# Powered hip-and-knee walking exoskeleton, with its mannequin

**Who needs it**
- Rehabilitation clinics and gait laboratories, whose paralysed wearers want to stand up, step and walk on crutches.
- It is delivered on a mannequin and a floor plate, for showing and for practice in fitting.
- A small workshop will build 40 a year.

**Wearer and motion**
- Wearers 1.55 to 1.80 m tall, up to 100 kg, with a pelvis 280 to 340 mm wide.
- Hip: 100° forward, 25° back, and free to swing 8° outward.
- Knee: straight to 90°, for sitting.
- Powered hips and knees: 107 N m peak, 40 N m steady, 250° a second.
- In swing the foot stays level with 7 kg of the wearer's leg resting on it.

**Safety**
- The wearer can stop the machine with one hand.
- Stopped or without power, each powered joint holds 80 N m. One helper can then free the joints.
- Gaps that close on fingers follow ISO 13854 (25 mm).

**Limits**
- At most 27 kg as worn.
- At most 660 mm wide at the widest fitting, standing straight.
- Three hours' use on a charge, indoors and dry.
- Floor plate within 600 x 520 mm.

**Must fit**
- The clinics' charger for 51 V lithium-ion supplies, 58.8 V when full.
- A jointed foam mannequin 1,750 mm tall, with hips 900 mm and knees 470 mm above its soles.

**Cost**
- Aim for a build cost of €18,000, with no more than €3,000 of one-off tooling in all.

**Design reasoning**

## What the wearer asks of the frame

- **Lengths.** Taking the thigh as 0.245 of stature and knee to sole as 0.285, the wearers need 380 to 441 mm and 442 to 513 mm.
- **One foot on the ground.** (100 + 23 kg) x 9.81 = 1,207 N.
- **Swing.** 7 kg, 50 mm ahead of the ankle, gives 3.4 N m.

## Decisions

1. **The machine stands on its own soles.** Hung from the shoulders, its 23 kg would load the wearer's spine. A frame outside each leg carries it down to a foot plate, and the harness only keeps wearer and frame together.

2. **Power at hip and knee only.** The hip also has a free fore-and-aft hinge, 10° out and 4° in, so that weight can shift sideways. The ankle is sprung. Two more drives would add mass at the feet, where it costs most in swing.

3. **The motor lies along the limb.** Set in line with the joint, motor, brake and encoder would reach about 104 mm out from the spar with their cover, making the machine 690 mm wide at the widest hips. Bevel gears turn the motor down under the cover, and the width is 595 mm. Their 3 to 1 also lets a 36 mm motor do the work: with the 100 to 1 strain wave gear alone, 46 N m would need 0.66 N m from the motor.

4. **One drive module, four times.** This serves the cost aim: one set of drawings, fixtures and spares.
   - Steady: 0.22 N m x 300 x 0.7 = 46 N m.
   - Peak: 0.51 x 300 x 0.7 = 107 N m, under the gear's 110. The 70 per cent efficiency is an estimate.
   - Speed: 14,400 / 300 = 48 rpm, or 288° a second.
   - Brake: 0.32 x 300 = 96 N m, without counting gear friction.
   - A 70 x 86 x 8 mm crossed roller bearing round the gear's cup takes tilt in little width.
   - Three 5 mm dowels on a 30 mm circle carry the peak alone at 107,000 / (3 x 15 x 19.6) = 121 MPa.

5. **Spars and sliding links, milled from 7075.** Each limb has a 4.5 mm spar with ribs, which holds the drive and guides a 9 x 44 mm link in a groove. A slot with friction clamps would allow any length, but could creep. Holes at 15 mm pitch in the link meet threads at 10 mm in the spar, which gives 5 mm steps held by two M6 screws. Thigh: 380 to 490 mm. Knee to insole: 419 to 559 mm.

6. **The sole ends stiffly at the ball of the foot.** A plate to the toe's tip would put the load 242 mm ahead of the ankle: 292 N m. The 8 mm plate ends at 157 mm and a rubber toe rolls on, so the ankle sees 1,207 x 0.157 = 190 N m. A 12 mm pin at 50 mm radius stops it with 3.8 kN. The link's bar has 190,000 / 2,884 mm³ = 66 MPa at its screw holes. The machine's own 226 N, carried 82 mm outside the foot's middle, bends it sideways too: 226 x 82 / 460 mm³ = 40 MPa more.

7. **Preloaded springs level the foot.** Loose springs would let the toe sag. Each spring (26 N/mm, pressed in by 11.5 mm) holds its plunger on a seat with 299 N at 20 mm: 6.0 N m. The load and the machine's own foot ask for about 4.4, which springs 3 mm shorter would only just give. At the ankle's full 15° a spring is pressed in by 5.2 mm more and carries 434 N: 8 x 434 x 10.4 / (3.14 x 2.6³) = 654 MPa in its wire, or about 920 with the coil's curvature. Spring wire of 1,900 MPa bears some 0.56 x 1,900 = 1,060 at rest.

8. **Hips adjust in a channel.** Each L-shaped arm slides behind the back plate and is clamped by two M8 screws. The hip pads stand 240 to 380 mm apart. Foam layers behind the pelvis set the hips' depth.

9. **Thigh cuffs have two heights, shank cuffs one.** High shank cuffs would suit standing and stepping but meet the thigh in sitting. As every wearer stands up from a seat, the shank's shell has holes for a low place on the calf only. The thigh's has two heights, 32 mm apart; a third below them would come too near the shank's cuff. From 439 mm up, every shank length has two screw places clear below the cuff. The shank's length scale lies behind the cuff, which must come off to read it.

10. **Two batteries in series on the back.** Each is 25.55 V and 5.7 Ah, which suits the charger and gives 2 x 25.55 x 5.7 = 291 Wh. Packs on the thighs would have to be swung at every step.

11. **Stop and release are separate.** A red button on the left shoulder strap has two contacts, and either cuts the drives. The first also cuts the brakes' current, and they close by spring. Each has a lever, sunk in a well in the cover, that latches open, so one helper can go from joint to joint.

## How 40 a year are made

- **Milled 7075:** spars, links, hip arms, hip housings, stirrups and drive housings. Castings would need patterns and still need machined bearing seats.
- **Turned:** shafts, hubs, pins, motor housings, gear lids. Journals for ball bearings are ground.
- **Printed PETG, painted:** limb covers. They come in six shapes, and six moulds would pass the tooling limit. Screws enter from the inner side, into inserts.
- **Vacuum-formed ABS:** the pack cover, over one raised tool, hence its draft.
- **Laser-cut:** back plate, foot plates, cuff shells (then rolled), stop blocks, rubber soles, foam, floor plate.
- **Webbing:** cut and sewn, with no holes at the back plate, where eyes run round steel loops.
- **Bought:** motors, gears, bearings, brakes, encoders, servo drives, batteries, buckles, mannequin.

## Leads across moving joints

- In each leg an 8 mm loom runs from a plug under the pack to the hip's drive, and a second one from there to the knee's. Behind the knee, 370 mm of loom spans ties that stand 345 mm apart at most.
- The insole's lead is coiled, so that it follows the shank's length.
- Sockets sit on a panel fixed to the back plate. The pack cover comes off with no lead on it.

## Order of assembly

1. Build each motor with its bearings, brake and encoder.
2. Screw the circular spline into the housing. Add the ground spacer and the hub with its bearing and flexspline, then the spar.
3. Insert the wave shaft through the open gear chamber, close the lid and push the motor in.
4. Fit encoder, stop block, electronics, covers and link.
5. Put plungers and springs into the ankle links, close their lids and hang on the feet.
6. Screw each hip housing, with its axle, to the hip link. Join thigh, shank and ankle link at their lengths and add the cuffs.
7. Build the pack, clamp the arms and push each leg's axle into its arm.
8. Stand it on the plate, steady it there, set in the mannequin and close the straps.

For service, a motor comes out along the limb once the cuff, the covers, the electronics below it and two long screws are off.

## Check against the brief

- **Stature:** met for the shank, to be tested for the thigh. Its range starts at the very 380 mm needed, and 0.245 of stature is only an average, so the smallest wearers' thighs must be measured, and link, spar and sleeve shortened for any below it.
- **Pelvis 280 to 340 mm:** met, 240 to 380.
- **Weight of 100 kg:** ankle sized for it; to be tested, once fatigue at the link's holes and the stop pin's seat is worked out.
- **Hip:** met, 110° forward, 30° back, 10° out.
- **Knee to 90°:** met, and the knee's own stop ends the bend at 91°. With a brake lever open the controller stops nothing, so a limit in the controller would not do. The shank cuffs fit only low on the calf; 64 mm higher they would meet the thigh from 60°.
- **Torque and speed:** 46 N m and 288° a second by calculation. The 107 N m peak isn't shown, as it has little to spare on an estimated efficiency. At the motor's limit of 0.55 N m it needs 107 / (0.55 x 300) = 65 per cent; if a trial drive gives less, the motor must be stronger. Its heat under the closed cover is to be tested too.
- **Level foot:** met by calculation, 26 x 11.5 x 0.02 = 6.0 N m against about 4.4, so that a weak spring does not let the toe dip. The springs' life in walking is to be tested.
- **One-hand stop:** met, by one press of the red button.
- **Holding 80 N m:** met, 96. This is below the drives' peak.
- **Release by one helper:** met for the brakes, by four latching levers. The effort to turn a freed joint back through 300 to 1 must still be measured. A lever can be left open, so the computer tries each brake before starting.
- **Finger gaps:** met under the hip housing ahead of its neck, 25 mm with the thigh at 110°. Missed behind the neck, where the housing stands only 67 - 55 = 12 mm off the cover's head as its corner passes: the neck must run on to the housing's rear face. Met between the thigh's and shank's covers, which no shroud guards: the thigh's groove ends at the 380 mm needed and its sleeve 300 mm below the hip, so halfway through the bend the shank cover's corner leaves 380 - 300 - 54.4 = 25.6 mm. A thigh set to 370 mm, with a sleeve 3 mm longer, would leave 370 - 303 - 54 = 13 mm. Met between the cuffs at 90°, 380 - 253 - 82 = 45 mm; a third height on the thigh would leave 380 - 285 - 82 = 13 mm. Missed behind the knee. There the shank cuff would come within an estimated 6 mm of the thigh at 100°, and at 91°, where the bend ends, its corner stands only some 80 x sin 9° = 13 mm further off: 19 mm. The cuff's upper rear corner, clear of its strap bar, must be cut back until 25 mm stay open all the way to 91°; how far has to be worked out, and tried on stout thighs.
- **Mass:** met by estimate, 26.4 kg less the 3.4 kg plate = 23.0 kg; to be weighed.
- **Width:** met, 595 mm.
- **Three hours:** to be tested; it allows a mean draw of 97 W.
- **Charger:** met for voltage, 51.1 V and 58.8 V full. Its plug and current must be asked of the clinics: the socket is a 12 mm one for 5 A.
- **Mannequin:** met, hips 898 mm and knees 468 mm above the insole.
- **Floor plate:** met for size, 530 x 455 mm. Missed for showing: the machine does not stand alone, and needs steadying. A post on the plate must hold it by the back plate; how the post is fixed in 12 mm acrylic, and its safety against tipping, have to be worked out.
- **Cost:** not costed; parts and work must be priced against €18,000, and the tooling against €3,000, before release. The shared drive, printed covers and single forming tool serve it.

The model that follows has neither the cut in the shank cuffs, the longer neck nor the post yet. Cut and neck must be in before anyone wears it, and the post before it is shown.

design.py (build123d, millimetres) builds the pieces and their assembly, and ends with product, the parts list, where each made piece names the folder of its shop programs. Its other words: bodies: what moves as one, the first standing still; joins: how the copies of a body hold; joints: a tree, each at 0 in the pose drawn; stops: copies that meet at the end of a range; couples: gears, screws, belts and cables; followers: pushed along until they touch; springs: their two ends; cables: drawn only; order: each copy with the way it comes from, and how far; show: about six seconds of the product at work; stands: false if it is held, hung or bolted down; carries: the load of its use; yearly: how many are made in a year; spec: the ratings, loads, sizes and flows of such a product; drives: what moves each axis; tools: tool points with their payload; balances: it walks, flies, swims or balances; tolerances: datums, sizes and fits that matter, by piece. Part 1 of 5:

FILE: design.py
"""Powered hip-and-knee walking exoskeleton, worn by a jointed mannequin on a base plate."""

import functools
import math
from bisect import bisect
from itertools import accumulate

from build123d import *


# ---------------------------------------------------------------- stance
RIGHT, LEFT = SIDES = (-1, 1)  # the wearer's sides, as the sign of x; handed pieces are drawn for the left
BASE_W, BASE_D, BASE_T, BASE_R, BASE_Y = 530, 455, 12, 3, -50
LEG_X, LEG_Y, HIP_Z = 189, -12, 930  # the hip axis, where it meets the thigh spar's inner face
THIGH, SHANK, KNEE_BEND = 430, 390, 4
HIP_FORE, HIP_BACK, KNEE_FOLD = 110, 30, 90  # seated, the wearer can lean 20 degrees forward onto his crutches
ABDUCT, ADDUCT, ANKLE_SWING = 10, 4, 15
NARROW, WIDEN = 20, 50  # each side: 320 to 460 between the hip links
THIGH_IN, THIGH_OUT = 50, 60  # 380 to 490
SHANK_IN, SHANK_OUT = 50, 90  # 420 to 560 from knee to insole

# ---------------------------------------------------------------- drive module
# A limb's own frame: origin on the joint's axis in the spar's inner face, y up the limb, z outward.
BEVEL_MODULE, PINION_TEETH, WHEEL_TEETH, BEVEL_FACE, BEVEL_PLAY = 0.8, 16, 48, 6, 0.12
WAVE_RATIO = 100
SPAR_T, SPAR_WALL, SPAR_RIB, SPAR_EYE = 4.5, 3, 18, 80
ROLLER_BORE, ROLLER_OD, ROLLER_W = 70, 86, 8  # crossed roller bearing, H7 seat
SPLINE_OD, SPLINE_W, SPLINE_Z, SPLINE_PCD, FLEX_PCD, FLEX_BORE, CUP_OD = 85, 7, 14.5, 75, 30, 20, 62  # flat strain wave set, size 25
SPLINE_TOP = SPLINE_Z + SPLINE_W
ROLLER_TOP = SPAR_T + ROLLER_W
# The bearing's width may lie 0.12 under size, so its outer ring has a spacer that is ground to the measured stack: the spar then pinches it by 0.03 to 0.05
SPACER_BORE, SPACER_OD, HUB_SPACER_BORE, HUB_SPACER_T, PINCH, PILOT_PLAY = 81, 85.6, 70.4, 1, 0.04, 0.03
HUB_FOOT, HUB_LIP, HUB_LIP_D, HUB_BORE, HUB_PCD = -2, 13.8, 74, 64, 54
HUB_ROOM = 0.3  # under the hub's foot, so that the link always bears on the inner ring's stack, which strays by 0.18 at worst
LINK_FLOOR = HUB_FOOT - HUB_ROOM  # the link's six screws are drawn to 4 kN each: 84 MPa of shear in the hub's lip, and the stack stays shut to 430 N m of tilt
HUB_DOWEL_D, HUB_DOWEL_L = 5, 16  # three pass through flexspline, hub and link, and can carry the peak torque without friction: 121 MPa in shear
FLEX_DOWEL_PLAY = 0.1  # in the flexspline, whose holes stray by 0.05 from the hub's
HOUSING_HALF, HOUSING_R, HOUSING_END, HOUSING_TOP = 45, 30, -60, 40
TOWER_D, TOWER_FOOT, CHAMBER_D = 81, 23.5, 65
TOWER_HALF, BLOCK_HALF, BLOCK_FROM, BLOCK_TOP = 30, 16, -41, 45  # the block that carries the motor
MOTOR_Z, NOSE_D, NOSE_L, PASSAGE_D, PASSAGE_L, TIE_X = 30, 22, 14, 15, 32, 25
LID_D, LID_T, LID_PCD, LID_DOME, LID_TOP = 79, 2.4, 73, 46, 47.5
GASKET_IN, GASKET_OUT, GASKET_T, GASKET_SEAT, GASKET_SET = 65.6, 68.6, 0.5, 69.6, 0.4  # the lid bears on metal, and squeezes the gasket by a fifth
END_PLAY = 0.2  # each shaft between its bearings, on the side away from its gear's thrust
WAVE_D, WAVE_FOOT, WAVE_HEAD = 10, 7.5, 40.5  # the wave shaft between its two bearings
WAVE_PIN_Z, WHEEL_PIN_Z = 24, 30.5
SMALL_BEARING, TAIL_BEARING = (8, 16, 5), (6, 13, 5)  # 688 and 686 with C3 clearance: bore, outside, width
JOURNAL_OVER = 0.004  # the middle of k5
SMALL_JOURNAL, TAIL_JOURNAL, SEAL_TRACK = SMALL_BEARING[0] + JOURNAL_OVER, TAIL_BEARING[0] + JOURNAL_OVER, 7.96
# The motor's own frame: origin in the housing's end face, z down the limb.
MOTOR_OD, MOTOR_L, STATOR_OD, STATOR_BORE, STATOR_FROM, STATOR_L, WINDING = 40, 43, 36, 22, 10, 25, 4.5
ROTOR_BORE, AIR_GAP, FRONT_BEARING, PINION_BORE, PINION_PIN = 12, 0.4, -8, 5, -33.5
SEAL_OD, SEAL_W, NOSE_BORE = 14, 4, 12.5  # a lip seal in the nose keeps the gears' grease from motor and brake
BELL_T, BELL_SPIGOT, BELL_EAR, BELL_HOLE = 7, 2, 5, 10.5
BELL_TOP = MOTOR_L + BELL_T
BRAKE_D, BRAKE_L, BRAKE_PCD, BRAKE_PIN, SHAFT_END, SENSOR_GAP = 39, 14, 33, 65.5, 70, 10
BRAKE_HUB, SENSOR_MAGNET, HOLDER_BORE, HOLDER_OD, HOLDER_L = 67.5, (6, 2), 6.1, 8, 4.5  # a sleeve centres the magnet on the shaft's end
RELEASE_Z, RELEASE_L, RELEASE_D, RELEASE_OFF, RELEASE_TURN, RELEASE_SLOT = BELL_TOP + 7, 39, 4, -7, 8, 5  # the brake's hand release ends below the cover's rear face
WELL_FLOOR, WELL_WALL, WELL_AT, WELL_L, WELL_W, WELL_R = 32, 1.5, (-120, 27.5), 32, 15, 4  # the finger well round it
YOKE_R, YOKE_T, YOKE_W, YOKE_PIN, YOKE_SEAT = 20.2, 1, 5, 3, 18.3
DOWEL_D, DOWEL_SEAT, WAVE_PIN, MOTOR_PIN = 4, 9, 2.5, 1.5
SPLINE_THREAD, LID_THREAD, SPAR_THREAD, READER_THREAD, TIE_THREAD, BRAKE_THREAD = 8, 7, 9, 5, 12, 5.2  # depths
LEAD_HOLE, LEAD_AT, LEAD_TURN = 6, 38, 25
RING_OD, READER_GAP, READER_EAR, READER_CLEAR = 76, 0.35, 2.3, 0.6
STOP_IN, STOP_HALF, STOP_T, STOP_END, STOP_NOSE, STOP_ROW = 42, 21, 5, -61, 8, -55.5
STOP_FLOAT = 0.3
BOARD_W, BOARD_L, BOARD_T, BOARD_Y, POST_D, POST_TOP, BOARD_LIFT, SERVO_T = 38, 62, 1.6, -191, 8, 11, 12, 2
BOARD_TAIL, BUS_IN_X, BUS_OUT_X, SERVO_PLUG_Y = 12, -8.5, 7.5, -15.75  # the joint board runs on past its lower screws, for a socket to each loom


def ring_of(count, pcd, first=0):
    return [(pcd / 2 * math.cos(math.radians(first + 360 * k / count)), pcd / 2 * math.sin(math.radians(first + 360 * k / count))) for k in range(count)]


def both(*points):
    return [(side * x, y) for x, y in points for side in SIDES]


SPLINE_HOLES, FLEX_HOLES, HUB_HOLES = ring_of(8, SPLINE_PCD, 22.5), ring_of(6, FLEX_PCD), ring_of(6, HUB_PCD, 30)
HUB_DOWELS, LID_HOLES, BRAKE_HOLES = ring_of(3, FLEX_PCD, 90), ring_of(4, LID_PCD, 45), ring_of(3, BRAKE_PCD, 90)
SPAR_HOLES = both((33.3, 33.3), (35, -35), (23, -53))
STOP_HOLES, STOP_DOWELS, DOWEL_HOLES, READER_HOLES = both((7.5, STOP_ROW)), both((16, STOP_ROW)), both((26, -43)), both((5, -46))
BOARD_HOLES = both((14.5, BOARD_Y + 26.5), (14.5, BOARD_Y - 26.5))

# ---------------------------------------------------------------- spars and links
LINK_T, LINK_W, LINK_R, LINK_GAP, NOTCH_R, NOTCH_OUT, NOTCH_DEEP = 9, 44, 47, 0.5, 39.5, 52, 5
GROOVE_D, GROOVE_PLAY, LINK_CORNER = 1.5, 0.1, 6
THIGH_SPAR = [(48, -70), (41, -197), (32.5, -287, 12), (15, -299)]  # half width at each height, below the head
SHANK_SPAR = [(47, -50), (33, -178), (25, -258)]
# Lengths are set in steps of 5: countersunk holes every 15 in the link meet threads every 10 in the spar, and two M6 screws go into the pair that lies furthest apart, 30 at least; on the shank, the furthest that its cuff leaves free
THIGH_THREADS, SHANK_THREADS = ([(0, y) for y in range(first, last - 1, -10)] for first, last in ((-240, -290), (-150, -250)))
KNEE_LINK_HOLES, ANKLE_LINK_HOLES = ([(0, y) for y in range(first, last - 1, -15)] for first, last in ((240, 90), (-120, -240)))
THIGH_CLAMP, SHANK_CLAMP, CLAMP_L = (-250, -280), (-180, -240), 18  # the screws as set, down from the joint above
THIGH_SPINE, SHANK_SPINE, SPINE_R = (10, -233, -297), (21, -140, -255.3), 6  # half width, from, to; the shank's is as strong sideways as the link below it
MOTOR_WAY_W, MOTOR_WAY_END, MOTOR_WAY_Z = 20, -194, MOTOR_Z - YOKE_R - YOKE_T - 0.2  # a trough in the shank's spine, along which the motor is drawn out
KNEE_LINK_L, ANKLE_LINK_TOP, STEP_FROM, STEP_TO, STEP_IN, STEP_R = 250, -112, -258, -284, 21, 13
THIGH_GROOVE, SHANK_GROOVE = KNEE_LINK_L - THIGH + THIGH_IN, ANKLE_LINK_TOP + SHANK_IN  # each link meets its groove's end at the shortest setting
TICK_PITCH, TICK_W, TICK_L, TICK_DEEP, TICK_X, SHANK_TICK_X = 5, 1.5, 5, 0.3, 14, 8  # length scales
HEAD_LOW = 1  # a head sunk so much lower gives its screw a full diameter of thread
LOOM_D, CORE_D, LOOM_X, LOOM_IN, LOOM_OUT, FOOT_LEAD, GROMMET_D = 8, 2.8, 27.5, -136, -224, (25.7, -168), 4.5
ELBOW_W, ELBOW_L, LOOM_HOLE, ELBOW_BORE = 10.4, 12, 9, 7  # the loom's jacket ends in a rubber elbow, which lines the hole for its cores
CLIP_IN, CLIP_OUT, CLIP_W, CLIP_T, CLIP_REACH, CLIP_BAND, CLIP_BOSS, CLIP_THREAD = -103, -266, 9, 2, 9, 1.2, 7.5, 6  # loom clips, at their screws
KNEE_LOOP = 134  # behind the knee: 370 of loom between its ties, which stand 345 apart at the longest thigh
HIP_BOW = (12, 44, -15), (-2, -46, -15)  # the loom bows round the front of the hip axis: 260 between its ties, which stand 236 apart at 60 degrees, fully abducted
PACK_LOOP = 950  # the loom hangs down to this height under the pack: 230 from plug to tie, of which the widest setting takes 211
LOOM_LIFT = CLIP_T + CLIP_BAND + LOOM_D / 2 - 0.2
COIL_AT, COIL_D, COIL_PITCH, COIL_TURNS = (30, -172, -9), 11, 8, 10  # the insole's lead, as drawn out at this length
RIB_HEAD = [(43.3, -31), (43.3, -50, 100)]  # the ribs begin beside the drive housing
THIGH_RIB, SHANK_RIB = [*RIB_HEAD, (36.2, -197, 200), (30.2, CLIP_OUT)], [*RIB_HEAD, (29.9, -176)]

# ---------------------------------------------------------------- covers
# Rows: height on the limb, half width, crown. The heads are as wide as the gear inside them
COVER_WALL, COVER_FULL = 2.2, 4.5
COVER_HEAD = [(48, 17, 42), (47, 23.5, 44), (44, 31.5, 47.5), (39, 38, 50), (32, 43.5, 52), (24, 46.8, 53), (14, 48, 53)]
THIGH_HEAD = [(49.5, 15, 42), (48.5, 22, 44), (45, 31, 47.5), (39, 38, 50), (32, 44, 52), (24, 47.8, 53), (14, 49.5, 53)]  # within 5 of round about the hip axis
THIGH_COVER = THIGH_HEAD + [(-30, 49, 53.5), (-90, 48, 55), (-145, 45.5, 54), (-175, 43.5, 51), (-197, 42, 47)]
THIGH_SLEEVE = [(-197.3, 41, 45), (-240, 37, 44), (-280, 34, 41), (-289, 31.5, 39), (-296, 23, 36), (-303, 12, 31)]
SLEEVE_END = -300  # its nose is cut off flat here, and stays 25 off the shank's head at the shortest setting (ISO 13854)
SHANK_COVER = COVER_HEAD + [(-30, 48, 53.5), (-60, 47, 53.5), (-110, 41.5, 54.5), (-145, 37.5, 53.5), (-178, 34, 48)]
SHANK_SLEEVE = [(-178.3, 33, 45), (-215, 29.3, 43), (-246, 26.3, 40), (-258, 25.3, 36)]
OVAL_Y, OVAL_L, OVAL_W, OVAL_KEY_L, OVAL_KEY_W, OVAL_DEEP = -132, 112, 40, 66, 20, 1.2
FLUTE_W, FLUTE_END, FLUTE_DEEP = 34, -272, 0.8  # a shallow flute carries the oval's lines on down the sleeve
KNEE_CAP_D, KNEE_CAP_TOP, KNEE_BOSS = 44, 56.5, (42, 29, 3, 4)
THIGH_BOSSES = both((34, -76), (32, -160)), both((30, -201.5), (26.5, -280))  # silver cover, grey sleeve: all beside the link's groove
SHANK_BOSSES = both((34, -77), (26.5, -150)), both((26.5, -186), (25.6, -204))
BOSS_D, BOSS_WEB, INSERT_D, INSERT_L = 8, 2.4, 4, 4

# ---------------------------------------------------------------- hip, in the thigh's frame
KNUCKLE = [(-40, 94.5, 10), (4, 78.5, 8), (12, 62, 8), (34, 62, 6), (34, 139, 6), (-40, 124, 20)]  # corners with their radii; the underside stays 25 off the raised thigh (ISO 13854)
KNUCKLE_IN, KNUCKLE_OUT, KNUCKLE_EDGE, KNUCKLE_BACK = -2.5, 38.5, 4, 34
NECK_X, NECK_R, NECK_TOP, NECK_ROOT = (-3, 21), 55.5, 34, 4.2  # the neck is the nip guard: blunt, and 1 to 6 off the cover's head
AXLE_D, AXLE_Y, AXLE_Z, AXLE_IN, AXLE_PIN_X, AXLE_PIN, AXLE_PIN_PLAY = 20, 98, 18.5, 48, -4, 6, 0.15
AXLE_PIN_Y = AXLE_Y + AXLE_D / 2  # the pin lies in a ring groove, so the axle needs no clocking
CAP_AT, CAP_D, CAP_DEEP, CAP_T, CAP_PLAY = (2, 106), 40, 4, 2, 0.5
HIP_LINK_TOP, KNUCKLE_THREAD, KNUCKLE_HOLES = 124, 13, [(9, 66), (9, 81), *both((13, 116))]
GUARD_R, GUARD_D, GUARD_DEEP, GUARD_SEAT = 21, 8, 7, 17  # stop pin of the abduction hinge
BUSH_OD, BUSH_L, BUSH_FLANGE, BUSH_WALL, SHIM_T, END_WASHER_T = 23, 16.5, 30, 1.5, 0.5, 4

# ---------------------------------------------------------------- pelvis and pack
AXLE_X, PELVIS_Z = LEG_X + AXLE_Z, HIP_Z + AXLE_Y
ARM_H, ARM_T, ARM_IN, ARM_BEND, ARM_TIP, ARM_HUB_L, ARM_HUB_HALF, ARM_ROOT = 55, 14, 172, 36, 22, 46, 18, 7.1
ARM_FRONT = LEG_Y + KNUCKLE_BACK + SHIM_T + BUSH_WALL
BACK_Y, BACK_T, FRAME_T, FRAME_LIP, FRAME_HALF, FRAME_H, FRAME_R = 150, 6, 16, 8, 114, 72, 4
ARM_Y = BACK_Y + BACK_T + FRAME_T
ARM_CLAMP, ARM_CLIPS = (83, 104), [(ARM_IN + 5, y) for y in (132, 96)]
FRAME_HOLES = both((20, 17), (20, -17), (60, 17), (60, -17))
PACK_W, PACK_H, PACK_D, PACK_R, PACK_LEAN, PACK_EDGE, PACK_WALL, PACK_Z = 288, 288, 74, 24, 12, 14, 2.4, 1212
PACK_DRAFT, PACK_BLOCK = 3, (12, 24, 12)  # blocks glued into the formed cover take its screws: deep, long, high
PACK_BOSSES = both(*((PACK_W / 2 - PACK_WALL - PACK_BLOCK[0] / 2, y) for y in (105, 10, -85)))
BATTERY, BATTERY_AT = (72, 140, 40), both((58, 60))
CLAMP_W, CLAMP_T, CLAMP_FOOT, CLAMP_BEND, CLAMP_PLAY, TONGUE_W, TONGUE_DROP = 60, 1.5, 16, 2, 0.6, 24, 16
POWER_W, POWER_L, POWER_AT, BOARD_POST = 120, 90, (0, -77), 10
POWER_HOLES = both((55, 40), (55, -40)) + [(0, 6)]
POWER_PLUGS = {"batteries": [(0, 37), (20, 37)], "contactor": (-20, 37), "coil": (-44, 37), "legs": both((23, -24)), "buses": both((38, -39)), "converter": (-55, -14), "stop": (-55, 14),
               "computer": (55, -1), "inputs": (55, -22), "resistor": (40, 27), "switch": (-9, -36), "charge": (9, -36)}
COMPUTER_AT, COMPUTER_HOLES = (96, -66), both((24.5, 29), (24.5, -29))
CONVERTER_AT, CONVERTER_HOLES = (-96, -72), [(0, 33), (0, -33)]
CONTACTOR, CONTACTOR_AT, CONTACTOR_HOLES, CONTACTOR_STUDS = (35, 56, 40), (0, -1), [(0, 23.5), (0, -23.5)], both((9, 0))
RESISTOR, RESISTOR_AT, RESISTOR_HOLES, LUG_T = (50, 16, 16), (98, -120), [(-19.8, 10.7), (19.8, -10.7)], 2
# Sockets and switch face down from a panel on the back plate, behind the hip arms, so that a hand reaches them and the cover comes off with no lead on it
PANEL_HALF, PANEL_Y, PANEL_H, PANEL_FOOT, PANEL_T, PANEL_Z, PANEL_SCREWS = 70, -141, 60.5, 18, 2, 45, [(x, -129) for x in (-36, 0, 36)]
SWITCH_X, PANEL_D, SOCKET_X, SOCKET_D, PANEL_PLAY, PANEL_SEAL = 18, 12, 54, 20, 0.3, 0.1  # a film of sealant under each head

# ---------------------------------------------------------------- harness
WEB_T, PAD_STRAP_T, SHOULDER_T = 2, 8, 3  # webbing; a shoulder strap with its pad, and without
LOOP_R, LOOP_NECK, LOOP_TOOTH, LOOP_END, LOOP_GAP = 1.5, (1.8, 4.8), 5.3, 7, 0.2  # webbing round a buckle's bar, in its own thicknesses from the bar; the gap in mm
CHEST_Y = -114
SHOULDER_PATH = [(BACK_Y - PAD_STRAP_T / 2, 1346), (BACK_Y - PAD_STRAP_T / 2, 1529, 88), (CHEST_Y, 1529, 112), (CHEST_Y, 1405)]  # y, z, radius
SHOULDER_IN, SHOULDER_W = 55, 50
SHOULDER_OUT = SHOULDER_IN + SHOULDER_W
SHOULDER_FRONT = [(SHOULDER_IN, 1405), (SHOULDER_IN, 1365), (64, 1315), (78, 1266), (124, 1266), (113, 1325), (SHOULDER_OUT, 1405)]  # x, z
ROUNDEL, ROUNDEL_D, ADJUSTER_AT, ADJUSTER_LEAN = (99, 1364), 62, (99, 1277), 14
ADJUSTER_BAR, ADJUSTER_TOP_BAR, ADJUSTER_TAB, SHOULDER_TAB_T = 0.5, 8.5, 58, 1.5  # up from the adjuster's middle: the side strap's bar, the shoulder tab's bar, and that tab's end; its thickness
SIDE_X, SIDE_END, ANCHOR_X = 133, BACK_Y - WEB_T / 2, 114
STRAP_FOOT = [(SIDE_X, SIDE_END, 6), (ANCHOR_X, SIDE_END)]  # where webbing turns in onto the back plate
STRAP_FACE = CHEST_Y - PAD_STRAP_T / 2
SIDE_PATH = [(117, STRAP_FACE - WEB_T / 2), (124, STRAP_FACE - WEB_T / 2, 7), (SIDE_X, -56, 90), *STRAP_FOOT]
SIDE_W, SIDE_LOW, SIDE_SPARE = 25, 1160, 55  # its free end lies back along it, 140 long
BUCKLES = {38: (43.5, 8.5, 46, 24, 2), 15: (20, 6, 23, 13, 1)}  # for each width of webbing: wide, thick, socket, plug, and the webbing's thickness
BELT_Z, BELT_W, BELT_Y, BUCKLE_X, BELT_SPARE = 1097, 38, -101, 46, 205
BELT_R = {RIGHT: 88, LEFT: 60}
# Each strap ends in a sewn eye round a steel footman loop on the back plate, with no hole in the webbing
ANCHOR_PLAY, ANCHOR_POST, ANCHOR_SCREW, ANCHOR_FOOT, ANCHOR_T = 0.75, 3, 8.5, 10, 2.5  # beside the webbing: gap, post and screw; the foot's width and thickness
BELT_LAP, SIDE_LAP, SHOULDER_LAP = 80, 60, 90  # folded back so far, for a box stitch of one and a half widths
CHEST_Z, CHEST_W, CHEST_SPAN, CHEST_BUCKLE_X, CHEST_SPARE = 1372, 15, 68, 37, {RIGHT: 74, LEFT: 11}
BACK_PAD = (200, 210, 15, 1205, 30)  # wide, high, thick, middle, corners
PELVIS_PAD, PAD_LAYERS, PAD_TAPE = (160, 100, 12, 1045, 20), 3, (120, 50, 2.5)  # layers are taken off until the wearer's hips lie on the drives' axis
WING = [(-46, 1014, 14), (112, 1004, 10), (112, 1074, 10), (30, 1074, 60), (-46, 1048, 18)]  # y, z, radius
WING_T, WING_PAD_T, WING_HOLES = 12, 20, [(84, PELVIS_Z), (102, PELVIS_Z)]
REMOTE_X, REMOTE_Z = -81, 1398
REMOTE = [(-52, -14, 14, 0, 20, 4, 8), (-20, -16, 16, 0, 24, 4, 8), (15, -17, 17, 0, 26, 4, 8), (40, -18, 18, 0, 30, 4, 8), (55, -17, 17, 0, 27, 4, 8)]
BOSS_OD, BOSS_H, BUTTON_D = 48, 15, 16
ADJUSTER, SLIDER = (32, 40, 8), (34, 32, 26, 24, 3)  # outside, window, thick
RING_WINDOW, RING_WIRE = (10, 40), 4  # welded wire: 190 MPa at the drives' peak

# ---------------------------------------------------------------- cuffs; own frame: x fore and aft, y toward the leg, z up
CUFF_T, CUFF_H, CUFF_FLAT, CUFF_R, CUFF_WRAP, CUFF_TIP, CUFF_CORNER, CUFF_PAD_T, CUFF_LIFT = 4, 96, 76, 46.5, 75, 10, 24, 5, 15
THIGH_CUFF, SHANK_CUFF, CUFF_RIM = -169, -45, 4
CUFF_HOLES, THIGH_DROPS, SHANK_DROP = both((30, -23), (30, -41)), (0, 32), 64  # a cuff is screwed on so much lower
# The thigh's cuff has two heights. The shank's has one, on the calf, where it clears the thigh to 100 degrees; so much higher, it would meet it at 60.
THIGH_SETTINGS, SHANK_SETTINGS = ([(x, y + drop) for drop in drops for x, y in CUFF_HOLES] for drops in (THIGH_DROPS, (SHANK_DROP,)))
CAP_TURN, KNOB_TURN, KNOB_D, KNOB_H = 46, 34, 24, 5
CUFF_CAP = [(-30, -34, 34, -16, 6, 4, -8), (-14, -43, 43, -16, 11, 4, -8), (12, -43, 43, -16, 12, 4, -8), (37, -36, 36, -16, 5, 4, -8)]
CUFF_STRAP_W, TAIL_W, RING_AT, STRAP_TURN = 38, 25, 17, 28  # the ring, and the strap's bend at the rear, past the shell's tips
# A strap is faced with loop pile; its end goes through the ring, and 45 cm2 of hook tape close it on itself. All of the tape grips on a thigh of 680 and a calf of 500
THIGH_SPARE, SHANK_SPARE, HOOK_L, HOOK_T = 270, 135, 120, 1
STRAP_ROOT, PAD_HOLE, TAB_ROOM, TAB_PLAY = 65, 9.5, 17, 0.4  # degrees round the lobe where a strap ends; the cap's hollow behind the bar
BAR_W, BAR_L, BAR_T, BAR_HOLES = 8, 36, 2, [(0, -11), (0, 11)]  # clamps a strap's end to the outside of the shell's tip
THIGH_TAIL, SHANK_TAIL = (11, 60, 126, 50), (11, 88, 132, 30)  # along the strap: start, slider, end; and how far the slack hangs
THIGH_ROUND, SHANK_ROUND = [(-62, 158, 42), (66, 158, 50)], [(-24, 133, 30), (74, 133, 38)]  # the straps' corners on the leg's inner side

# ---------------------------------------------------------------- feet; own frame: the product's, moved to the foot's middle line
FOOT_X, HEEL_Y, HEEL_R, TOE_Y, TOE_R = 106, 40, 43, -162, 65
TREAD_T, FOOT_T, FILM_T, INSOLE_T, INSOLE_IN, TREAD_OUT = 8, 8, 1, 3, 14, 1
BALL_Y = -142
RIM_T, RIM_H, RIM_AFT, RIM_TURN = 5, 22, 50, 45  # a rubber rim on either side of the forefoot: it runs back from the toe's middle, and so many degrees round the toe
FOOT_Z = BASE_T + TREAD_T
FOOT_TOP = FOOT_Z + FOOT_T
ANKLE_Y = LEG_Y + SHANK * math.sin(math.radians(KNEE_BEND))
ANKLE_Z = HIP_Z - THIGH - SHANK * math.cos(math.radians(KNEE_BEND))
KNEE_X = LEG_X + GROOVE_D + LINK_GAP
ANKLE_FACE = GROOVE_D - STEP_IN - LINK_T
STIRRUP_X = KNEE_X + ANKLE_FACE - BUSH_WALL - FOOT_X
STIRRUP_W, STIRRUP_T, STIRRUP_HEAD, STIRRUP_TOP, STIRRUP_WAIST, LEAD_GAP = 50, 10, 56, 26, 54, 6
STIRRUP_FORE, STIRRUP_NOSE, NOTCH_ROOT = 78, 34, 5  # its foot runs forward along the sole's edge, and takes the plate's bending
FLANGE_IN, FLANGE_T, FLANGE_R, FLANGE_PLAY, TREAD_HOLE = 16, 6, 2, 0.5, 7.5  # the stirrup's flange lies under the foot plate, in the tread
STIRRUP_HOLES = [(x, ANKLE_Y + y) for x in (23, 37) for y in (-69, -26, 17)]
# The ankle turns on a 20 mm pin in the same bush as the hip: 40 MPa at its edges under 500 N on the insole. Heights are from the ankle's axis
ANKLE_BOSS, ANKLE_NECK, ANKLE_T = [(29, 68, 8), (29, -12, 40), (26, -63, 14)], 84, BUSH_L - BUSH_WALL  # thicker than the link, to take bush and springs
ANKLE_LID_T, ANKLE_LID_HOLES, ANKLE_LID_THREAD, ANKLE_CAP_T, ANKLE_HEAD, ANKLE_THREAD, ANKLE_PAD = 3, both((7, 58), (20, -32)), 7, 4, 1.5, 11, (52, 3)
ANKLE_OUT = BUSH_L + ANKLE_LID_T + 0.15
LIMIT_R, LIMIT_D, LIMIT_L, LIMIT_DEEP, SPRING_R, SPRING_PIN, SPRING_PIN_L, SLOT_PLAY = 50, 12, 20, 9, 20, 6, 24, 0.4  # the stirrup's stop pin (3.8 kN, 240 MPa at its seat's mouth), and its two pins under the plungers
SPRING_OD, SPRING_WIRE, SPRING_COILS, SPRING_FREE, SPRING_L = 13, 2.6, 16, 69.5, 58  # each plunger is held on its seat, so the foot stays level in swing
PLUNGER_L, PLUNGER_STEM, PLUNGER_EDGE, POCKET_W, POCKET_R = 3, (6.8, 10), 1.3, 13.6, 1.6
SPRING_Z = BUSH_L - POCKET_W / 2
HEEL_WALL, HEEL_TOP, HEEL_WINDOW = 3, 162, (98, 126)
HEEL_HOLES = both((28, HEEL_Y + 26)) + [(-42.5, 2)]
# The instep is closed by webbing: the band comes from the inner side and is hooked onto a tongue from the outer side. Both fold wide open, and close 5 lower to 35 higher than they stand
INSTEP_AT, INSTEP_SLOPE, INSTEP_HALF, INSTEP_R, INSTEP_DEEP = (-150, 66), 21, 60, 41, 80  # y and height of its crown over the foot plate; its section lies square to the slope
BAND_FORE, BAND_AFT, BAND_END, BAND_FLARE, END_FLARE = 26, 52, 44, 0.65, 0.25  # its edges along the slope, its free end below the crown, and how the front edge runs forward on the way down
TONGUE_END, INSTEP_HOOK_W, BAND_HEM, SHOE_TAB_IN, SHOE_BAR_IN, SHOE_BAR_Y = -17, 50, 5, 19, 7.5, -123  # each has a tab that is clamped on the foot plate
HOOP_FROM, HOOP_W, HOOP_CHEEK, HOOP_TAPER = 14, (10, 24), 38, 48  # the silver strip widens outward, and its cheek runs forward to a point

# ---------------------------------------------------------------- mannequin; rows: along, across from and to, deep from and to, fullness
HEAD = [(1558, -54, 54, -95, 20, 2.8), (1596, -66, 66, -100, 48, 2.9), (1640, -75, 75, -105, 76, 3), (1700, -77, 77, -105, 86, 3), (1740, -73, 73, -98, 82, 2.8), (1792, -66, 66, -90, 74, 2.6)]
TORSO = [(1056, -114, 114, -76, 90, 2.5), (1090, -121, 121, -88, 98, 2.5), (1140, -124, 124, -96, 104, 2.5), (1210, -128, 128, -103, 118, 2.5), (1275, -141, 141, -107, 132, 2.5), (1325, -162, 162, -107, 136, 2.5),
         (1365, -190, 190, -106, 137, 2.5), (1420, -198, 198, -97, 132, 2.6), (1462, -194, 194, -72, 118, 2.6), (1481, -166, 166, -56, 104, 2.4), (1497, -118, 118, -46, 92, 2.2), (1514, -76, 76, -38, 78, 2),
         (1536, -54, 54, -33, 70, 2), (1565, -50, 50, -32, 68, 2), (1600, -50, 50, -32, 68, 2)]
PELVIS = [(838, -60, 60, -30, 40, 2.2), (860, -110, 110, -61, 70, 2.3), (900, -130, 130, -83, 96, 2.4), (950, -136, 136, -90, 108, 2.5), (1005, -129, 129, -89, 106, 2.5), (1056, -120, 120, -84, 98, 2.5)]
GROIN = [(10, 830), (62, 926), (100, 974), (170, 1026)]  # x, z of the hip joint's line
SHOULDER_X, ELBOW, ARM_LEAN = 186, (335, 62, 1197), 32
UPPER_ARM = [(-316, -48, 0, -52, 8, 2), (-270, -53, 20, -66, 26, 2.2), (-205, -51, 41, -66, 34, 2.2), (-150, -46, 54, -61, 39, 2.2), (-80, -40, 48, -50, 40, 2.2), (-20, -35, 40, -39, 37, 2.2)]
FOREARM = [(8, -43, 39, -40, 40, 2.2), (50, -47, 37, -45, 39, 2.2), (100, -47, 28, -45, 32, 2.2), (160, -45, 16, -42, 21, 2.2), (220, -42, 7, -41, 12, 2.2), (258, -41, 4, -41, 8, 2.2)]
PALM = [(258, -35, -2, -36, 2, 2), (276, -39, 5, -44, 6, 2.2), (302, -36, 11, -62, 6, 2.4), (338, -27, 9, -80, 0, 3), (378, -13, 14, -86, -4, 3)]
FINGERS = [[(527, y, 890), (535, y - 2, 852 + short / 2), (518, y - 5, 814 + short)] for y, short in ((-8, 4), (11, 0), (30, 6), (48, 22))]
THUMB = [(499, 18, 948), (479, -12, 908), (466, -28, 880)]
DUMMY_THIGH = [(514, 44, 140, -50, 46, 2.3), (590, 36, 145, -57, 52, 2.3), (670, 28, 151, -69, 58, 2.3), (760, 17, 157, -82, 66, 2.2), (830, 15, 160, -87, 76, 2.2), (885, 14, 158, -88, 86, 2.2),
               (930, 18, 152, -86, 90, 2.2), (975, 30, 143, -76, 82, 2.2), (1015, 50, 130, -50, 56, 2.2)]
DUMMY_SHANK = [(120, 71, 140, -22, 50, 2.3), (160, 69, 141, -20, 50, 2.3), (220, 65, 146, -21, 56, 2.3), (290, 57, 156, -28, 70, 2.3), (360, 48, 163, -40, 80, 2.3), (440, 42, 156, -50, 72, 2.3),
               (480, 41, 148, -54, 62, 2.3), (511, 41, 145, -54, 56, 2.3)]
DUMMY_FOOT = [(-190, -36, 36, 30, 54, 2.6), (-150, -46, 46, 30, 68, 2.8), (-105, -46, 46, 30, 90, 2.6), (-60, -43, 43, 30, 108, 2.6), (-20, -38, 38, 30, 126, 2.8), (20, -35, 35, 30, 130, 3), (70, -30, 30, 30, 122, 3)]
KNEE_BALL, KNEE_BALL_X, ELBOW_BALL = 41, 92, 33
HIP_BALL = [(0, 60), (20, 70), (40, 71), (62, 68), (100, 65), (170, 62)]  # x, radius about the hip axis
KNEE_WEDGE, KNEE_SOCKET, ANKLE_SOCKET = (46, 26), (86, 116), (64, 54)  # degrees cut behind the knee; across and deep

CORE = {2: 1.6, 2.5: 2.05, 3: 2.5, 4: 3.3, 5: 4.2, 6: 5, 8: 6.8}  # tap drills
PITCH = {2: 0.4, 2.5: 0.45, 3: 0.5, 4: 0.7, 5: 0.8, 6: 1, 8: 1.25}
CLEAR = {2: 2.4, 2.5: 2.9, 3: 3.4, 4: 4.5, 5: 5.5, 6: 6.6, 8: 9}
SINK = 2.24  # ISO 10642 head over thread
TIGHT, SNUG = 0.02, 0.01  # by which the seats of pressed pins and of ball bearings lie under their size
CUT, ADD, KEEP = Mode.SUBTRACT, Mode.ADD, Mode.INTERSECT


# ================================================================ features
def slab(sketch, z0, z1, mode=ADD, plane=Plane.XY):
    """Extrudes a sketch from z0 to z1 over a plane."""
    return extrude(plane.offset(z0) * sketch, z1 - z0, dir=plane.z_dir, mode=mode)


def rod(d, z0, z1, at=((0, 0),), mode=ADD, plane=Plane.XY):
    with Locations(plane.offset((z0 + z1) / 2)), Locations(*at):
        Cylinder(d / 2, abs(z1 - z0), mode=mode)


def bore(d, z0, z1, at=((0, 0),), plane=Plane.XY):
    rod(d, z0, z1, at, CUT, plane)


def brick(x0, x1, y0, y1, z0, z1, mode=ADD):
    with Locations(((x0 + x1) / 2, (y0 + y1) / 2, (z0 + z1) / 2)):
        Box(abs(x1 - x0), abs(y1 - y0), abs(z1 - z0), mode=mode)


def turned(profile, at=((0, 0),), mode=ADD, plane=Plane.XY):
    """Revolves (diameter, z) corners about each point."""
    body = Solid.revolve(Face(Wire.make_polygon([(d / 2, 0, z) for d, z in profile])), 360, Axis.Z)
    add([body.moved(plane.location * Pos(x, y)) for x, y in at], mode=mode)


def drilled(d, top, depth, at=((0, 0),), plane=Plane.XY):
    """A blind hole with its drill point; a negative depth runs up the plane's normal."""
    turned([(0, top), (d, top), (d, top - depth), (0, top - depth - math.copysign(0.18 * d, depth))], at, CUT, plane)


def tapped(m, top, depth, at=((0, 0),), plane=Plane.XY):
    """A blind thread, drilled two pitches deeper."""
    drilled(CORE[m], top, depth + math.copysign(2 * PITCH[m], depth), at, plane)
    bore(m, top, top - depth, at, plane)


def sunk(m, top, depth, at=((0, 0),), plane=Plane.XY, low=0):
    """A clearance hole with the countersink of ISO 10642; the head lies low under the face."""
    across = SINK * m + 2 * low
    turned([(0, top), (across, top), (CLEAR[m], top - math.copysign((across - CLEAR[m]) / 2, depth)), (CLEAR[m], top - depth), (0, top - depth)], at, CUT, plane)


def lead_in(d, top, way=1, at=((0, 0),), plane=Plane.XY, size=0.5):
    """The chamfer at a bore's mouth, which opens toward way."""
    turned([(0, top), (d + 2 * size, top), (d, top - way * size), (0, top - way * size)], at, CUT, plane)


def outline(corners):
    """A sketch through corners (x, y) or (x, y, radius)."""
    with BuildSketch() as sketch:
        add(Face(Wire.make_polygon([(c[0], c[1], 0) for c in corners])))
        for x, y, r in (c for c in corners if len(c) > 2):
            fillet(sketch.vertices().sort_by_distance((x, y, 0))[0], r)
    return sketch.sketch


def mirrored(half):
    """The corners of a symmetric outline, from those of its +x half."""
    return [*half, *((-c[0], *c[1:]) for c in reversed(half))]


def oblong(a, b, width):
    """A slot between two centres."""
    with BuildSketch() as sketch:
        SlotCenterPoint(((a[0] + b[0]) / 2, (a[1] + b[1]) / 2), b, width)
    return sketch.sketch


def polar(r, angle):
    return r * math.cos(math.radians(angle)), r * math.sin(math.radians(angle))


def arc_slot(r, start, end, width):
    with BuildSketch() as sketch:
        SlotArc(Edge.make_three_point_arc(polar(r, start), polar(r, (start + end) / 2), polar(r, end)), width)
    return sketch.sketch


def other_hand(part, about=Plane.YZ):
    with BuildPart() as twin:
        add(part)
        mirror(about=about, mode=Mode.REPLACE)
    return twin.part


# ---------------------------------------------------------------- straps and rolled sheet
def course(path):
    """The straights and arcs of a path with rounded corners: (x, y, heading, length, turn) each, angles in radians."""
    runs, (x, y) = [], path[0][:2]
    for a, b, c in zip(path, path[1:], path[2:]):
        into, out = math.atan2(b[1] - a[1], b[0] - a[0]), math.atan2(c[1] - b[1], c[0] - b[0])
        turn = (out - into + math.pi) % math.tau - math.pi
        cut = b[2] * math.tan(abs(turn) / 2)
        start = b[0] - cut * math.cos(into), b[1] - cut * math.sin(into)
        if math.dist((x, y), start) > 1e-6:
            runs += [(x, y, into, math.dist((x, y), start), 0), (*start, into, b[2] * abs(turn), turn)]
        else:  # two corners make one fold
            runs[-1] = (*runs[-1][:3], runs[-1][3] + b[2] * abs(turn), runs[-1][4] + turn)
        x, y = b[0] + cut * math.cos(out), b[1] + cut * math.sin(out)
    return runs + [(x, y, math.atan2(path[-1][1] - y, path[-1][0] - x), math.dist((x, y), path[-1][:2]), 0)]


def on_run(run, share, left=0):
    """Point and heading at a share of a run's length, set off to its left."""
    x, y, heading, length, turn = run
    chord = 2 * length / turn * math.sin(turn * share / 2) if turn else length * share
    way, now = heading + turn * share / 2, heading + turn * share
    return x + chord * math.cos(way) - left * math.sin(now), y + chord * math.sin(way) + left * math.cos(now), now


def along(path, s, left=0):
    """Point and heading s along a path."""
    runs = course(path)
    starts = [0, *accumulate(run[3] for run in runs)]
    k = min(max(bisect(starts, s), 1), len(runs)) - 1
    return on_run(runs[k], (s - starts[k]) / runs[k][3], left)


def beside(path, left, start, end):
    """The path that runs beside another, between two points on its straights."""
    runs, corners = course(path), []
    for run, s in zip(runs, accumulate(run[3] for run in runs)):
        if run[4] and start < s < end:
            (x, y, heading), r = on_run(run, 0, left), abs(run[3] / run[4] - left)
            u, v = polar(r * math.tan(abs(run[4]) / 2), math.degrees(heading))
            corners.append((x + u, y + v, r))
    return [along(path, start, left)[:2], *corners, along(path, end, left)[:2]]


def looped(path, side, spare, thick=WEB_T, gap=LOOP_GAP):
    """The path of webbing that goes round a bar beside this path's start, to the left if side is 1, and lies back on itself for spare."""
    turns = (LOOP_NECK[1], 1 + gap / thick), (LOOP_NECK[0], 2 * LOOP_R), (-LOOP_R, 2 * LOOP_R), (-LOOP_R, 0)
    loop = [(*along(path, s * thick, side * left * thick)[:2], LOOP_R * thick) for s, left in turns]
    return [*beside(path, side * (thick + gap), 0, spare)[:0:-1], *loop, *path[1:]]


def ribbon(path, right, left):
    """The section of a strip that lies between two offsets from a path."""
    runs, edges = course(path), []
    for off in (right, left):
        for run in runs:
            a, m, b = (on_run(run, share, off)[:2] for share in (0, 0.5, 1))
            edges.append(Edge.make_three_point_arc(a, m, b) if run[4] else Edge.make_line(a, b))
    edges += [Edge.make_line(on_run(run, share, right)[:2], on_run(run, share, left)[:2]) for run, share in ((runs[0], 0), (runs[-1], 1))]
    return Face(Wire(edges))


def upright(x, y, heading, z=0):
    """The plane of a strip at a point of its path: x along it, y up, the normal to its right."""
    return Plane((x, y, z), x_dir=(math.cos(heading), math.sin(heading), 0), z_dir=(math.sin(heading), -math.cos(heading), 0))


# ---------------------------------------------------------------- sculpted bodies
def section(x, y0, y1, z0, z1, n, mid):
    """The outline across X at x: y0 to y1 wide at height mid, z0 to z1 high. n: 2 an ellipse, 3 full, 6 nearly square."""
    y, half, edges = (y0 + y1) / 2, (y1 - y0) / 2, []
    for high in (z1 - mid, z0 - mid):
        if abs(high) < 1e-6:
            edges.append(Edge.make_line((x, y1, mid), (x, y0, mid)))
            continue
        turns = [k * math.pi / 400 for k in range(401)]
        rise = [abs(math.sin(t)) ** (2 / n) if 0 < k < 400 else 0 for k, t in enumerate(turns)]
        fine = [Vector(x, y + half * math.copysign(abs(math.cos(t)) ** (2 / n), math.cos(t)), mid + high * r) for t, r in zip(turns, rise)]
        run = [0, *accumulate((b - a).length for a, b in zip(fine, fine[1:]))]
        spots = [(bisect(run, s := run[-1] * k / 12) - 1, s) for k in range(1, 12)]
        points = [fine[0], *(fine[i] + (fine[i + 1] - fine[i]) * ((s - run[i]) / (run[i + 1] - run[i])) for i, s in spots), fine[-1]]
        ways = [Vector(0, 0, way * high).normalized() * (run[-1] / 12) for way in (1, -1)]
        edges.append(Edge.make_spline(points, ways, parameters=list(range(13)), scale=False))
    return Wire(edges)


def rounded(row, depth, how):
    """Rows that close an end over depth: a "dome", or "flat" with an edge of that radius."""
    x, y0, y1, z0, z1, n, mid = row
    y, out = (y0 + y1) / 2, []
    for f in (0.12, 0.2, 0.3, 0.4, 0.5, 0.6, 0.7, 0.8, 0.87, 0.93, 0.97, 0.99, 1):
        g, edge = (f, 0) if how == "dome" else (1, abs(depth) * (1 - f))
        out.append((x + depth * (1 - math.sqrt(1 - f * f)), y + (y0 - y) * g + edge, y + (y1 - y) * g - edge, mid + (z0 - mid) * g + edge, mid + (z1 - mid) * g - edge, n, mid))
    return out

def even(rows):
    """Rows at even steps, on curves that pass through the given ones and never overshoot them."""
    steps = [math.hypot(b[0] - a[0], max(abs(v - u) for u, v in zip(a[1:5], b[1:5]))) for a, b in zip(rows, rows[1:])]
    rates = [[(v - u) / h for u, v in zip(a, b)] for a, b, h in zip(rows, rows[1:], steps)]
    slopes = [rates[0], *([2 * p * q / (p + q) if p * q > 0 else 0 for p, q in zip(a, b)] for a, b in zip(rates, rates[1:])), rates[-1]]
    out, count = [], min(max(round(sum(steps) / 7), 12), 40)
    for i in range(count):
        s, k = i * sum(steps) / (count - 1), 0
        while k < len(steps) - 1 and s > steps[k]:
            s, k = s - steps[k], k + 1
        t, h = s / steps[k], steps[k]
        out.append([(1 + 2 * t) * (1 - t) ** 2 * a + t * (1 - t) ** 2 * h * p + t * t * (3 - 2 * t) * b + t * t * (t - 1) * h * q for a, b, p, q in zip(rows[k], rows[k + 1], slopes[k], slopes[k + 1])])
    return out


def body(rows, start=None, end=None, at=Plane.XY):
    """A smooth solid along X through rows (x, y0, y1, z0, z1, n, mid); start and end round its ends."""
    rows = [(*r[:6], r[6] if len(r) > 6 else (r[3] + r[4]) / 2) for r in rows]
    if start:
        rows = rounded(rows[0], *start) + rows[1:]
    if end:
        rows = rows[:-1] + rounded(rows[-1], -end[0], end[1])[::-1]
    return Solid.make_loft([at * section(*r) for r in even(rows)])


ALONG_Y = Plane((0, 0, 0), x_dir=(0, 1, 0), z_dir=(0, 0, 1))
ALONG_Z = Plane((0, 0, 0), x_dir=(0, 0, 1), z_dir=(0, 1, 0))


def vault(rows, foot, n):
    """A body along y on a flat foot, through rows (y, half width, crown)."""
    return body([(y, -half, half, foot, crown, n, foot) for y, half, crown in sorted(rows)], at=ALONG_Y)


def hollow(rows, wall, low, high):
    """The rows of the room inside a vault: its ends lie in by low and high, or run out where these are negative."""
    rows, out = sorted(rows), []
    for k, (y, half, crown) in enumerate(rows):
        a, b = rows[max(k - 1, 0)], rows[min(k + 1, len(rows) - 1)]
        across, up = (wall * min(math.hypot(1, (b[i] - a[i]) / (b[0] - a[0])), 1.8) for i in (1, 2))
        out.append((y, half - across, crown - up))
    first, last = rows[0][0] + low, rows[-1][0] - high

    def at(y):
        a, b = next((p for p in zip(out, out[1:]) if y <= p[1][0]), out[-2:])
        return (y, *(u + (v - u) * (y - a[0]) / (b[0] - a[0]) for u, v in zip(a[1:], b[1:])))
    return [at(first), *(r for r in out if first + 1 < r[0] < last - 1), at(last)]


# ================================================================ covers
def cover(rows, bosses, low, high):
    """A shell that sits on its spar, with bosses for heat-set inserts; webs tie them to its wall above the spar's ribs."""
    room = vault(hollow(rows, COVER_WALL, low, high), SPAR_T - 1, COVER_FULL)
    with BuildPart(mode=Mode.PRIVATE) as posts:
        rod(BOSS_D, SPAR_T, 60, bosses)
        for x, y in bosses:
            brick(x, math.copysign(60, x), y - BOSS_WEB / 2, y + BOSS_WEB / 2, SPAR_RIB + 1, 60)
        add(vault(hollow(rows, COVER_WALL / 2, low, high), SPAR_T - 2, COVER_FULL), mode=KEEP)
    with BuildPart() as shell:
        add(vault(rows, SPAR_T, COVER_FULL))
        add(room, mode=CUT)
        add(posts.part)
        bore(INSERT_D, SPAR_T, SPAR_T + INSERT_L + 3, bosses)
    return shell.part


def well_outline(margin=0):
    with BuildSketch() as well, Locations(WELL_AT):
        RectangleRounded(WELL_L + 2 * margin, WELL_W + 2 * margin, WELL_R + margin)
    return well.sketch


def with_well(shell, rows):
    """A cover with the well in its rear wall that guards the brake's hand release, and the notch by which it goes over the lever"""
    top, high = HOUSING_END - RELEASE_Z + RELEASE_SLOT / 2, MOTOR_Z + RELEASE_OFF + RELEASE_SLOT / 2
    end = top - RELEASE_SLOT - polar(RELEASE_L, RELEASE_TURN)[1]
    with BuildPart(mode=Mode.PRIVATE) as cup:
        slab(well_outline(WELL_WALL), WELL_FLOOR - WELL_WALL, 60, plane=Plane.YZ)
        add(vault(hollow(rows, COVER_WALL / 2, 1, 2), SPAR_T - 2, COVER_FULL), mode=KEEP)
    with BuildPart() as part:
        add(shell)
        add(cup.part)
        slab(well_outline(), WELL_FLOOR, 60, CUT, Plane.YZ)
        slab(outline([(top, 0), (top, high, 2), (end, high, 2), (end, 0)]), TIE_X, 60, CUT, Plane.YZ)
    return part.part


@functools.cache
def make_thigh_cover_left():
    with BuildPart(mode=Mode.PRIVATE) as scoop:  # the long recess round the oval key
        slab(oblong((0, OVAL_Y - (OVAL_L - OVAL_W) / 2), (0, OVAL_Y + (OVAL_L - OVAL_W) / 2), OVAL_W), 35, 60)
        slab(oblong((0, OVAL_Y - (OVAL_KEY_L - OVAL_KEY_W) / 2), (0, OVAL_Y + (OVAL_KEY_L - OVAL_KEY_W) / 2), OVAL_KEY_W), 35, 60, CUT)
        add(vault([(y, half, crown - OVAL_DEEP) for y, half, crown in THIGH_COVER], SPAR_T, COVER_FULL), mode=CUT)
    with BuildPart() as shell:
        add(cover(THIGH_COVER, THIGH_BOSSES[0], -1, COVER_WALL - 0.2))
        add(scoop.part, mode=CUT)
    return with_well(shell.part, THIGH_COVER)


def make_thigh_cover_right():
    return other_hand(make_thigh_cover_left())


def make_thigh_sleeve():
    with BuildPart(mode=Mode.PRIVATE) as end:  # the wall that closes the cut nose
        brick(-60, 60, SLEEVE_END - 1, SLEEVE_END + COVER_WALL, SPAR_T, 60)
        add(vault(hollow(THIGH_SLEEVE, COVER_WALL / 2, 1, -1), SPAR_T - 2, COVER_FULL), mode=KEEP)
    with BuildPart(mode=Mode.PRIVATE) as flute:
        slab(oblong((0, OVAL_Y), (0, FLUTE_END), FLUTE_W), 30, 60)
        add(vault([(y, half, crown - FLUTE_DEEP) for y, half, crown in hollow(THIGH_SLEEVE, 0, 0, -1)], SPAR_T, COVER_FULL), mode=CUT)
    with BuildPart() as shell:
        add(cover(THIGH_SLEEVE, THIGH_BOSSES[1], COVER_WALL, -1))
        add(flute.part, mode=CUT)
        add(end.part)
        brick(-60, 60, SLEEVE_END - 10, SLEEVE_END, 0, 60, CUT)
    return shell.part


@functools.cache
def make_shank_cover_left():
    with BuildPart() as shell:
        add(cover(SHANK_COVER, SHANK_BOSSES[0], -1, COVER_WALL - 0.2))
        turned([(0, 51.6), (KNEE_CAP_D, 51.6), (KNEE_CAP_D, KNEE_CAP_TOP - 1.5), (KNEE_CAP_D - 4, KNEE_CAP_TOP), (0, KNEE_CAP_TOP)])
    return with_well(shell.part, SHANK_COVER)


def make_shank_cover_right():
    return other_hand(make_shank_cover_left())


def make_knee_boss():
    """The ringed cap on the knee's inner side."""
    across, ring, groove, high = KNEE_BOSS
    with BuildPart() as boss:
        turned([(0, 0), (across, 0), (across, high - groove / 2), (across - groove, high), (0, high)])
        add(tube(ring - groove, ring + groove, high - groove / 2, high), mode=CUT)
    return boss.part


def make_shank_sleeve():
    return cover(SHANK_SLEEVE, SHANK_BOSSES[1], COVER_WALL, -1)


# ================================================================ spars and links
def spar_outline(rows):
    head = rows[0][0]
    return outline(mirrored([(head, head, HOUSING_R + head - HOUSING_HALF), *rows[:-1], (*rows[-1], 3)]))


def cuff_holes(height):
    return [(x, height + y) for x, y in CUFF_HOLES]


READER_WINDOW = mirrored([(9, -30), (9, -50.5, 2.2)])


def spar_ribs(rib):
    return [ribbon([(side * c[0], *c[1:]) for c in rib], -SPAR_WALL / 2, SPAR_WALL / 2) for side in SIDES]


def groove_outline(rows, top):
    return outline(mirrored([((LINK_W + GROOVE_PLAY) / 2, top, 4.5), ((LINK_W + GROOVE_PLAY) / 2, rows[-1][1] - 10)]))


def spine_outline(half, top, end):
    return outline(mirrored([(half, top, SPINE_R), (half, end, SPINE_R)]))


def ticks(x, heights, face, way):
    """A length scale, engraved along way from a face."""
    with BuildSketch(mode=Mode.PRIVATE) as marks, Locations(*[(x, y) for y in heights]):
        SlotCenterToCenter(TICK_L, TICK_W)
    slab(marks.sketch, face, face + way * TICK_DEEP, CUT)


def loom_holes(*heights):
    return both(*((LOOM_X, y) for y in heights))


def spar(rows, bosses, cuff, loom, rib, groove):
    """The limb's backbone: it clamps the output bearing, carries the drive and guides the next link in its groove."""
    with BuildPart() as part:
        slab(spar_outline(rows), 0, SPAR_T)
        for face in spar_ribs(rib):
            slab(face, SPAR_T, SPAR_RIB)
        rod(POST_D, SPAR_T, POST_TOP, BOARD_HOLES)
        bore(SPAR_EYE, 0, SPAR_T)
        slab(outline(READER_WINDOW), 0, SPAR_T, CUT)
        slab(groove_outline(rows, groove), 0, GROOVE_D, CUT)
        sunk(4, 0, -SPAR_T, SPAR_HOLES)
        bore(CLEAR[4], 0, SPAR_T, STOP_HOLES)
        bore(DOWEL_D + TIGHT, 0, SPAR_T, DOWEL_HOLES)  # the housing's dowels slide in
        bore(DOWEL_D - TIGHT, 0, SPAR_T, STOP_DOWELS)
        sunk(3, 0, -SPAR_T, bosses[0] + bosses[1])
        bore(3, 0, SPAR_T, loom_holes(CLIP_IN))
        bore(3, 0, POST_TOP, BOARD_HOLES)
        bore(4, 0, SPAR_T, cuff_holes(cuff))
        bore(LOOM_HOLE, 0, SPAR_T, loom_holes(*loom))
    return part.part


SHANK_TICKS = range(SHANK_GROOVE - TICK_PITCH, ANKLE_LINK_TOP - SHANK_OUT - 1, -TICK_PITCH)  # read against the ankle link's end, with the cuff off


def make_thigh_spar():
    with BuildPart() as part:
        add(spar(THIGH_SPAR, THIGH_BOSSES, THIGH_CUFF, (LOOM_IN, LOOM_OUT), THIGH_RIB, THIGH_GROOVE))
        slab(spine_outline(*THIGH_SPINE), SPAR_T, SPAR_RIB)
        bore(6, 0, SPAR_RIB, THIGH_THREADS)
        rod(CLIP_BOSS, SPAR_T, SPAR_RIB, loom_holes(CLIP_OUT))
        tapped(3, 0, -CLIP_THREAD, loom_holes(CLIP_OUT))
    return part.part


def motor_way():
    with BuildSketch() as trough:
        SlotCenterPoint((0, SHANK_SPINE[1]), (0, MOTOR_WAY_END + MOTOR_WAY_W / 2), MOTOR_WAY_W)
    return trough.sketch


def make_shank_spar():
    with BuildPart() as part:
        add(spar(SHANK_SPAR, SHANK_BOSSES, SHANK_CUFF, (LOOM_IN,), SHANK_RIB, SHANK_GROOVE))
        slab(spine_outline(*SHANK_SPINE), SPAR_T, POST_TOP)
        slab(motor_way(), MOTOR_WAY_Z, POST_TOP, CUT)
        bore(3, 0, POST_TOP, BOARD_HOLES)
        bore(6, 0, POST_TOP, SHANK_THREADS)
        ticks(SHANK_TICK_X, SHANK_TICKS, GROOVE_D, 1)
        bore(GROMMET_D, 0, SPAR_T, both(FOOT_LEAD))
    return part.part


STOP_TURN = math.degrees(math.asin(STOP_NOSE / LINK_R)) + 1  # the block meets the link one degree past the range


def stop_notch(fore, back):
    """The stop block runs in it, fore and back degrees from the bottom. It is blind, so that no finger gets in."""
    start, end = -90 - fore - STOP_TURN, -90 + back + STOP_TURN
    with BuildSketch() as notch:
        with BuildLine():
            ThreePointArc(*(polar(NOTCH_R, a) for a in (start, (start + end) / 2, end)))
            Line(polar(NOTCH_R, end), polar(NOTCH_OUT, end))
            ThreePointArc(*(polar(NOTCH_OUT, a) for a in (end, (start + end) / 2, start)))
            Line(polar(NOTCH_OUT, start), polar(NOTCH_R, start))
        make_face()
        fillet(notch.vertices(), 2.2)
    return notch.sketch


def link_outline(top):
    with BuildSketch() as link:
        Circle(LINK_R)
        add(outline(mirrored([(LINK_W / 2, 0), (LINK_W / 2, top, LINK_CORNER)])))
        fillet([v for v in link.vertices() if abs(abs(v.X) - LINK_W / 2) < 0.01 and v.Y < LINK_R], 20)
    return link.sketch


def link(top, fore, back):
    """The link that a drive turns against: centred on the output hub, dowelled and screwed to it. It is the clamp ring of the bearing's inner ring."""
    with BuildPart() as part:
        slab(link_outline(top), -LINK_GAP - LINK_T, -LINK_GAP)
        slab(stop_notch(fore, back), -LINK_GAP - NOTCH_DEEP, 0, CUT)
        bore(ROLLER_BORE + PILOT_PLAY, LINK_FLOOR, 0)
        bore(HUB_DOWEL_D + TIGHT, -LINK_GAP - LINK_T, 0, HUB_DOWELS)
        lead_in(ROLLER_BORE, -LINK_GAP, size=0.3)
        sunk(5, -LINK_GAP - LINK_T, -LINK_T, HUB_HOLES)
    return part.part


def make_hip_link_left():
    with BuildPart() as part:
        add(link(HIP_LINK_TOP, HIP_FORE, HIP_BACK))
        sunk(6, -LINK_GAP - LINK_T, -LINK_T, KNUCKLE_HOLES)
    return part.part


def make_hip_link_right():
    return other_hand(make_hip_link_left())


KNEE_TICKS = [THIGH + THIGH_SPAR[-1][1] - THIGH_IN + TICK_PITCH * k for k in range((THIGH_IN + THIGH_OUT) // TICK_PITCH + 1)]  # read against the spar's end


def make_knee_link_left():
    """Its outer face is flat all along, with no raised block, so that it slides into the spar's groove"""
    with BuildPart() as part:
        add(link(KNEE_LINK_L, 0, KNEE_FOLD))
        sunk(6, -LINK_GAP - LINK_T, -LINK_T, KNEE_LINK_HOLES)
        ticks(TICK_X, KNEE_TICKS, -LINK_GAP, -1)
    return part.part


def make_knee_link_right():
    return other_hand(make_knee_link_left())


ANKLE_AT = Plane((0, -SHANK, ANKLE_FACE))
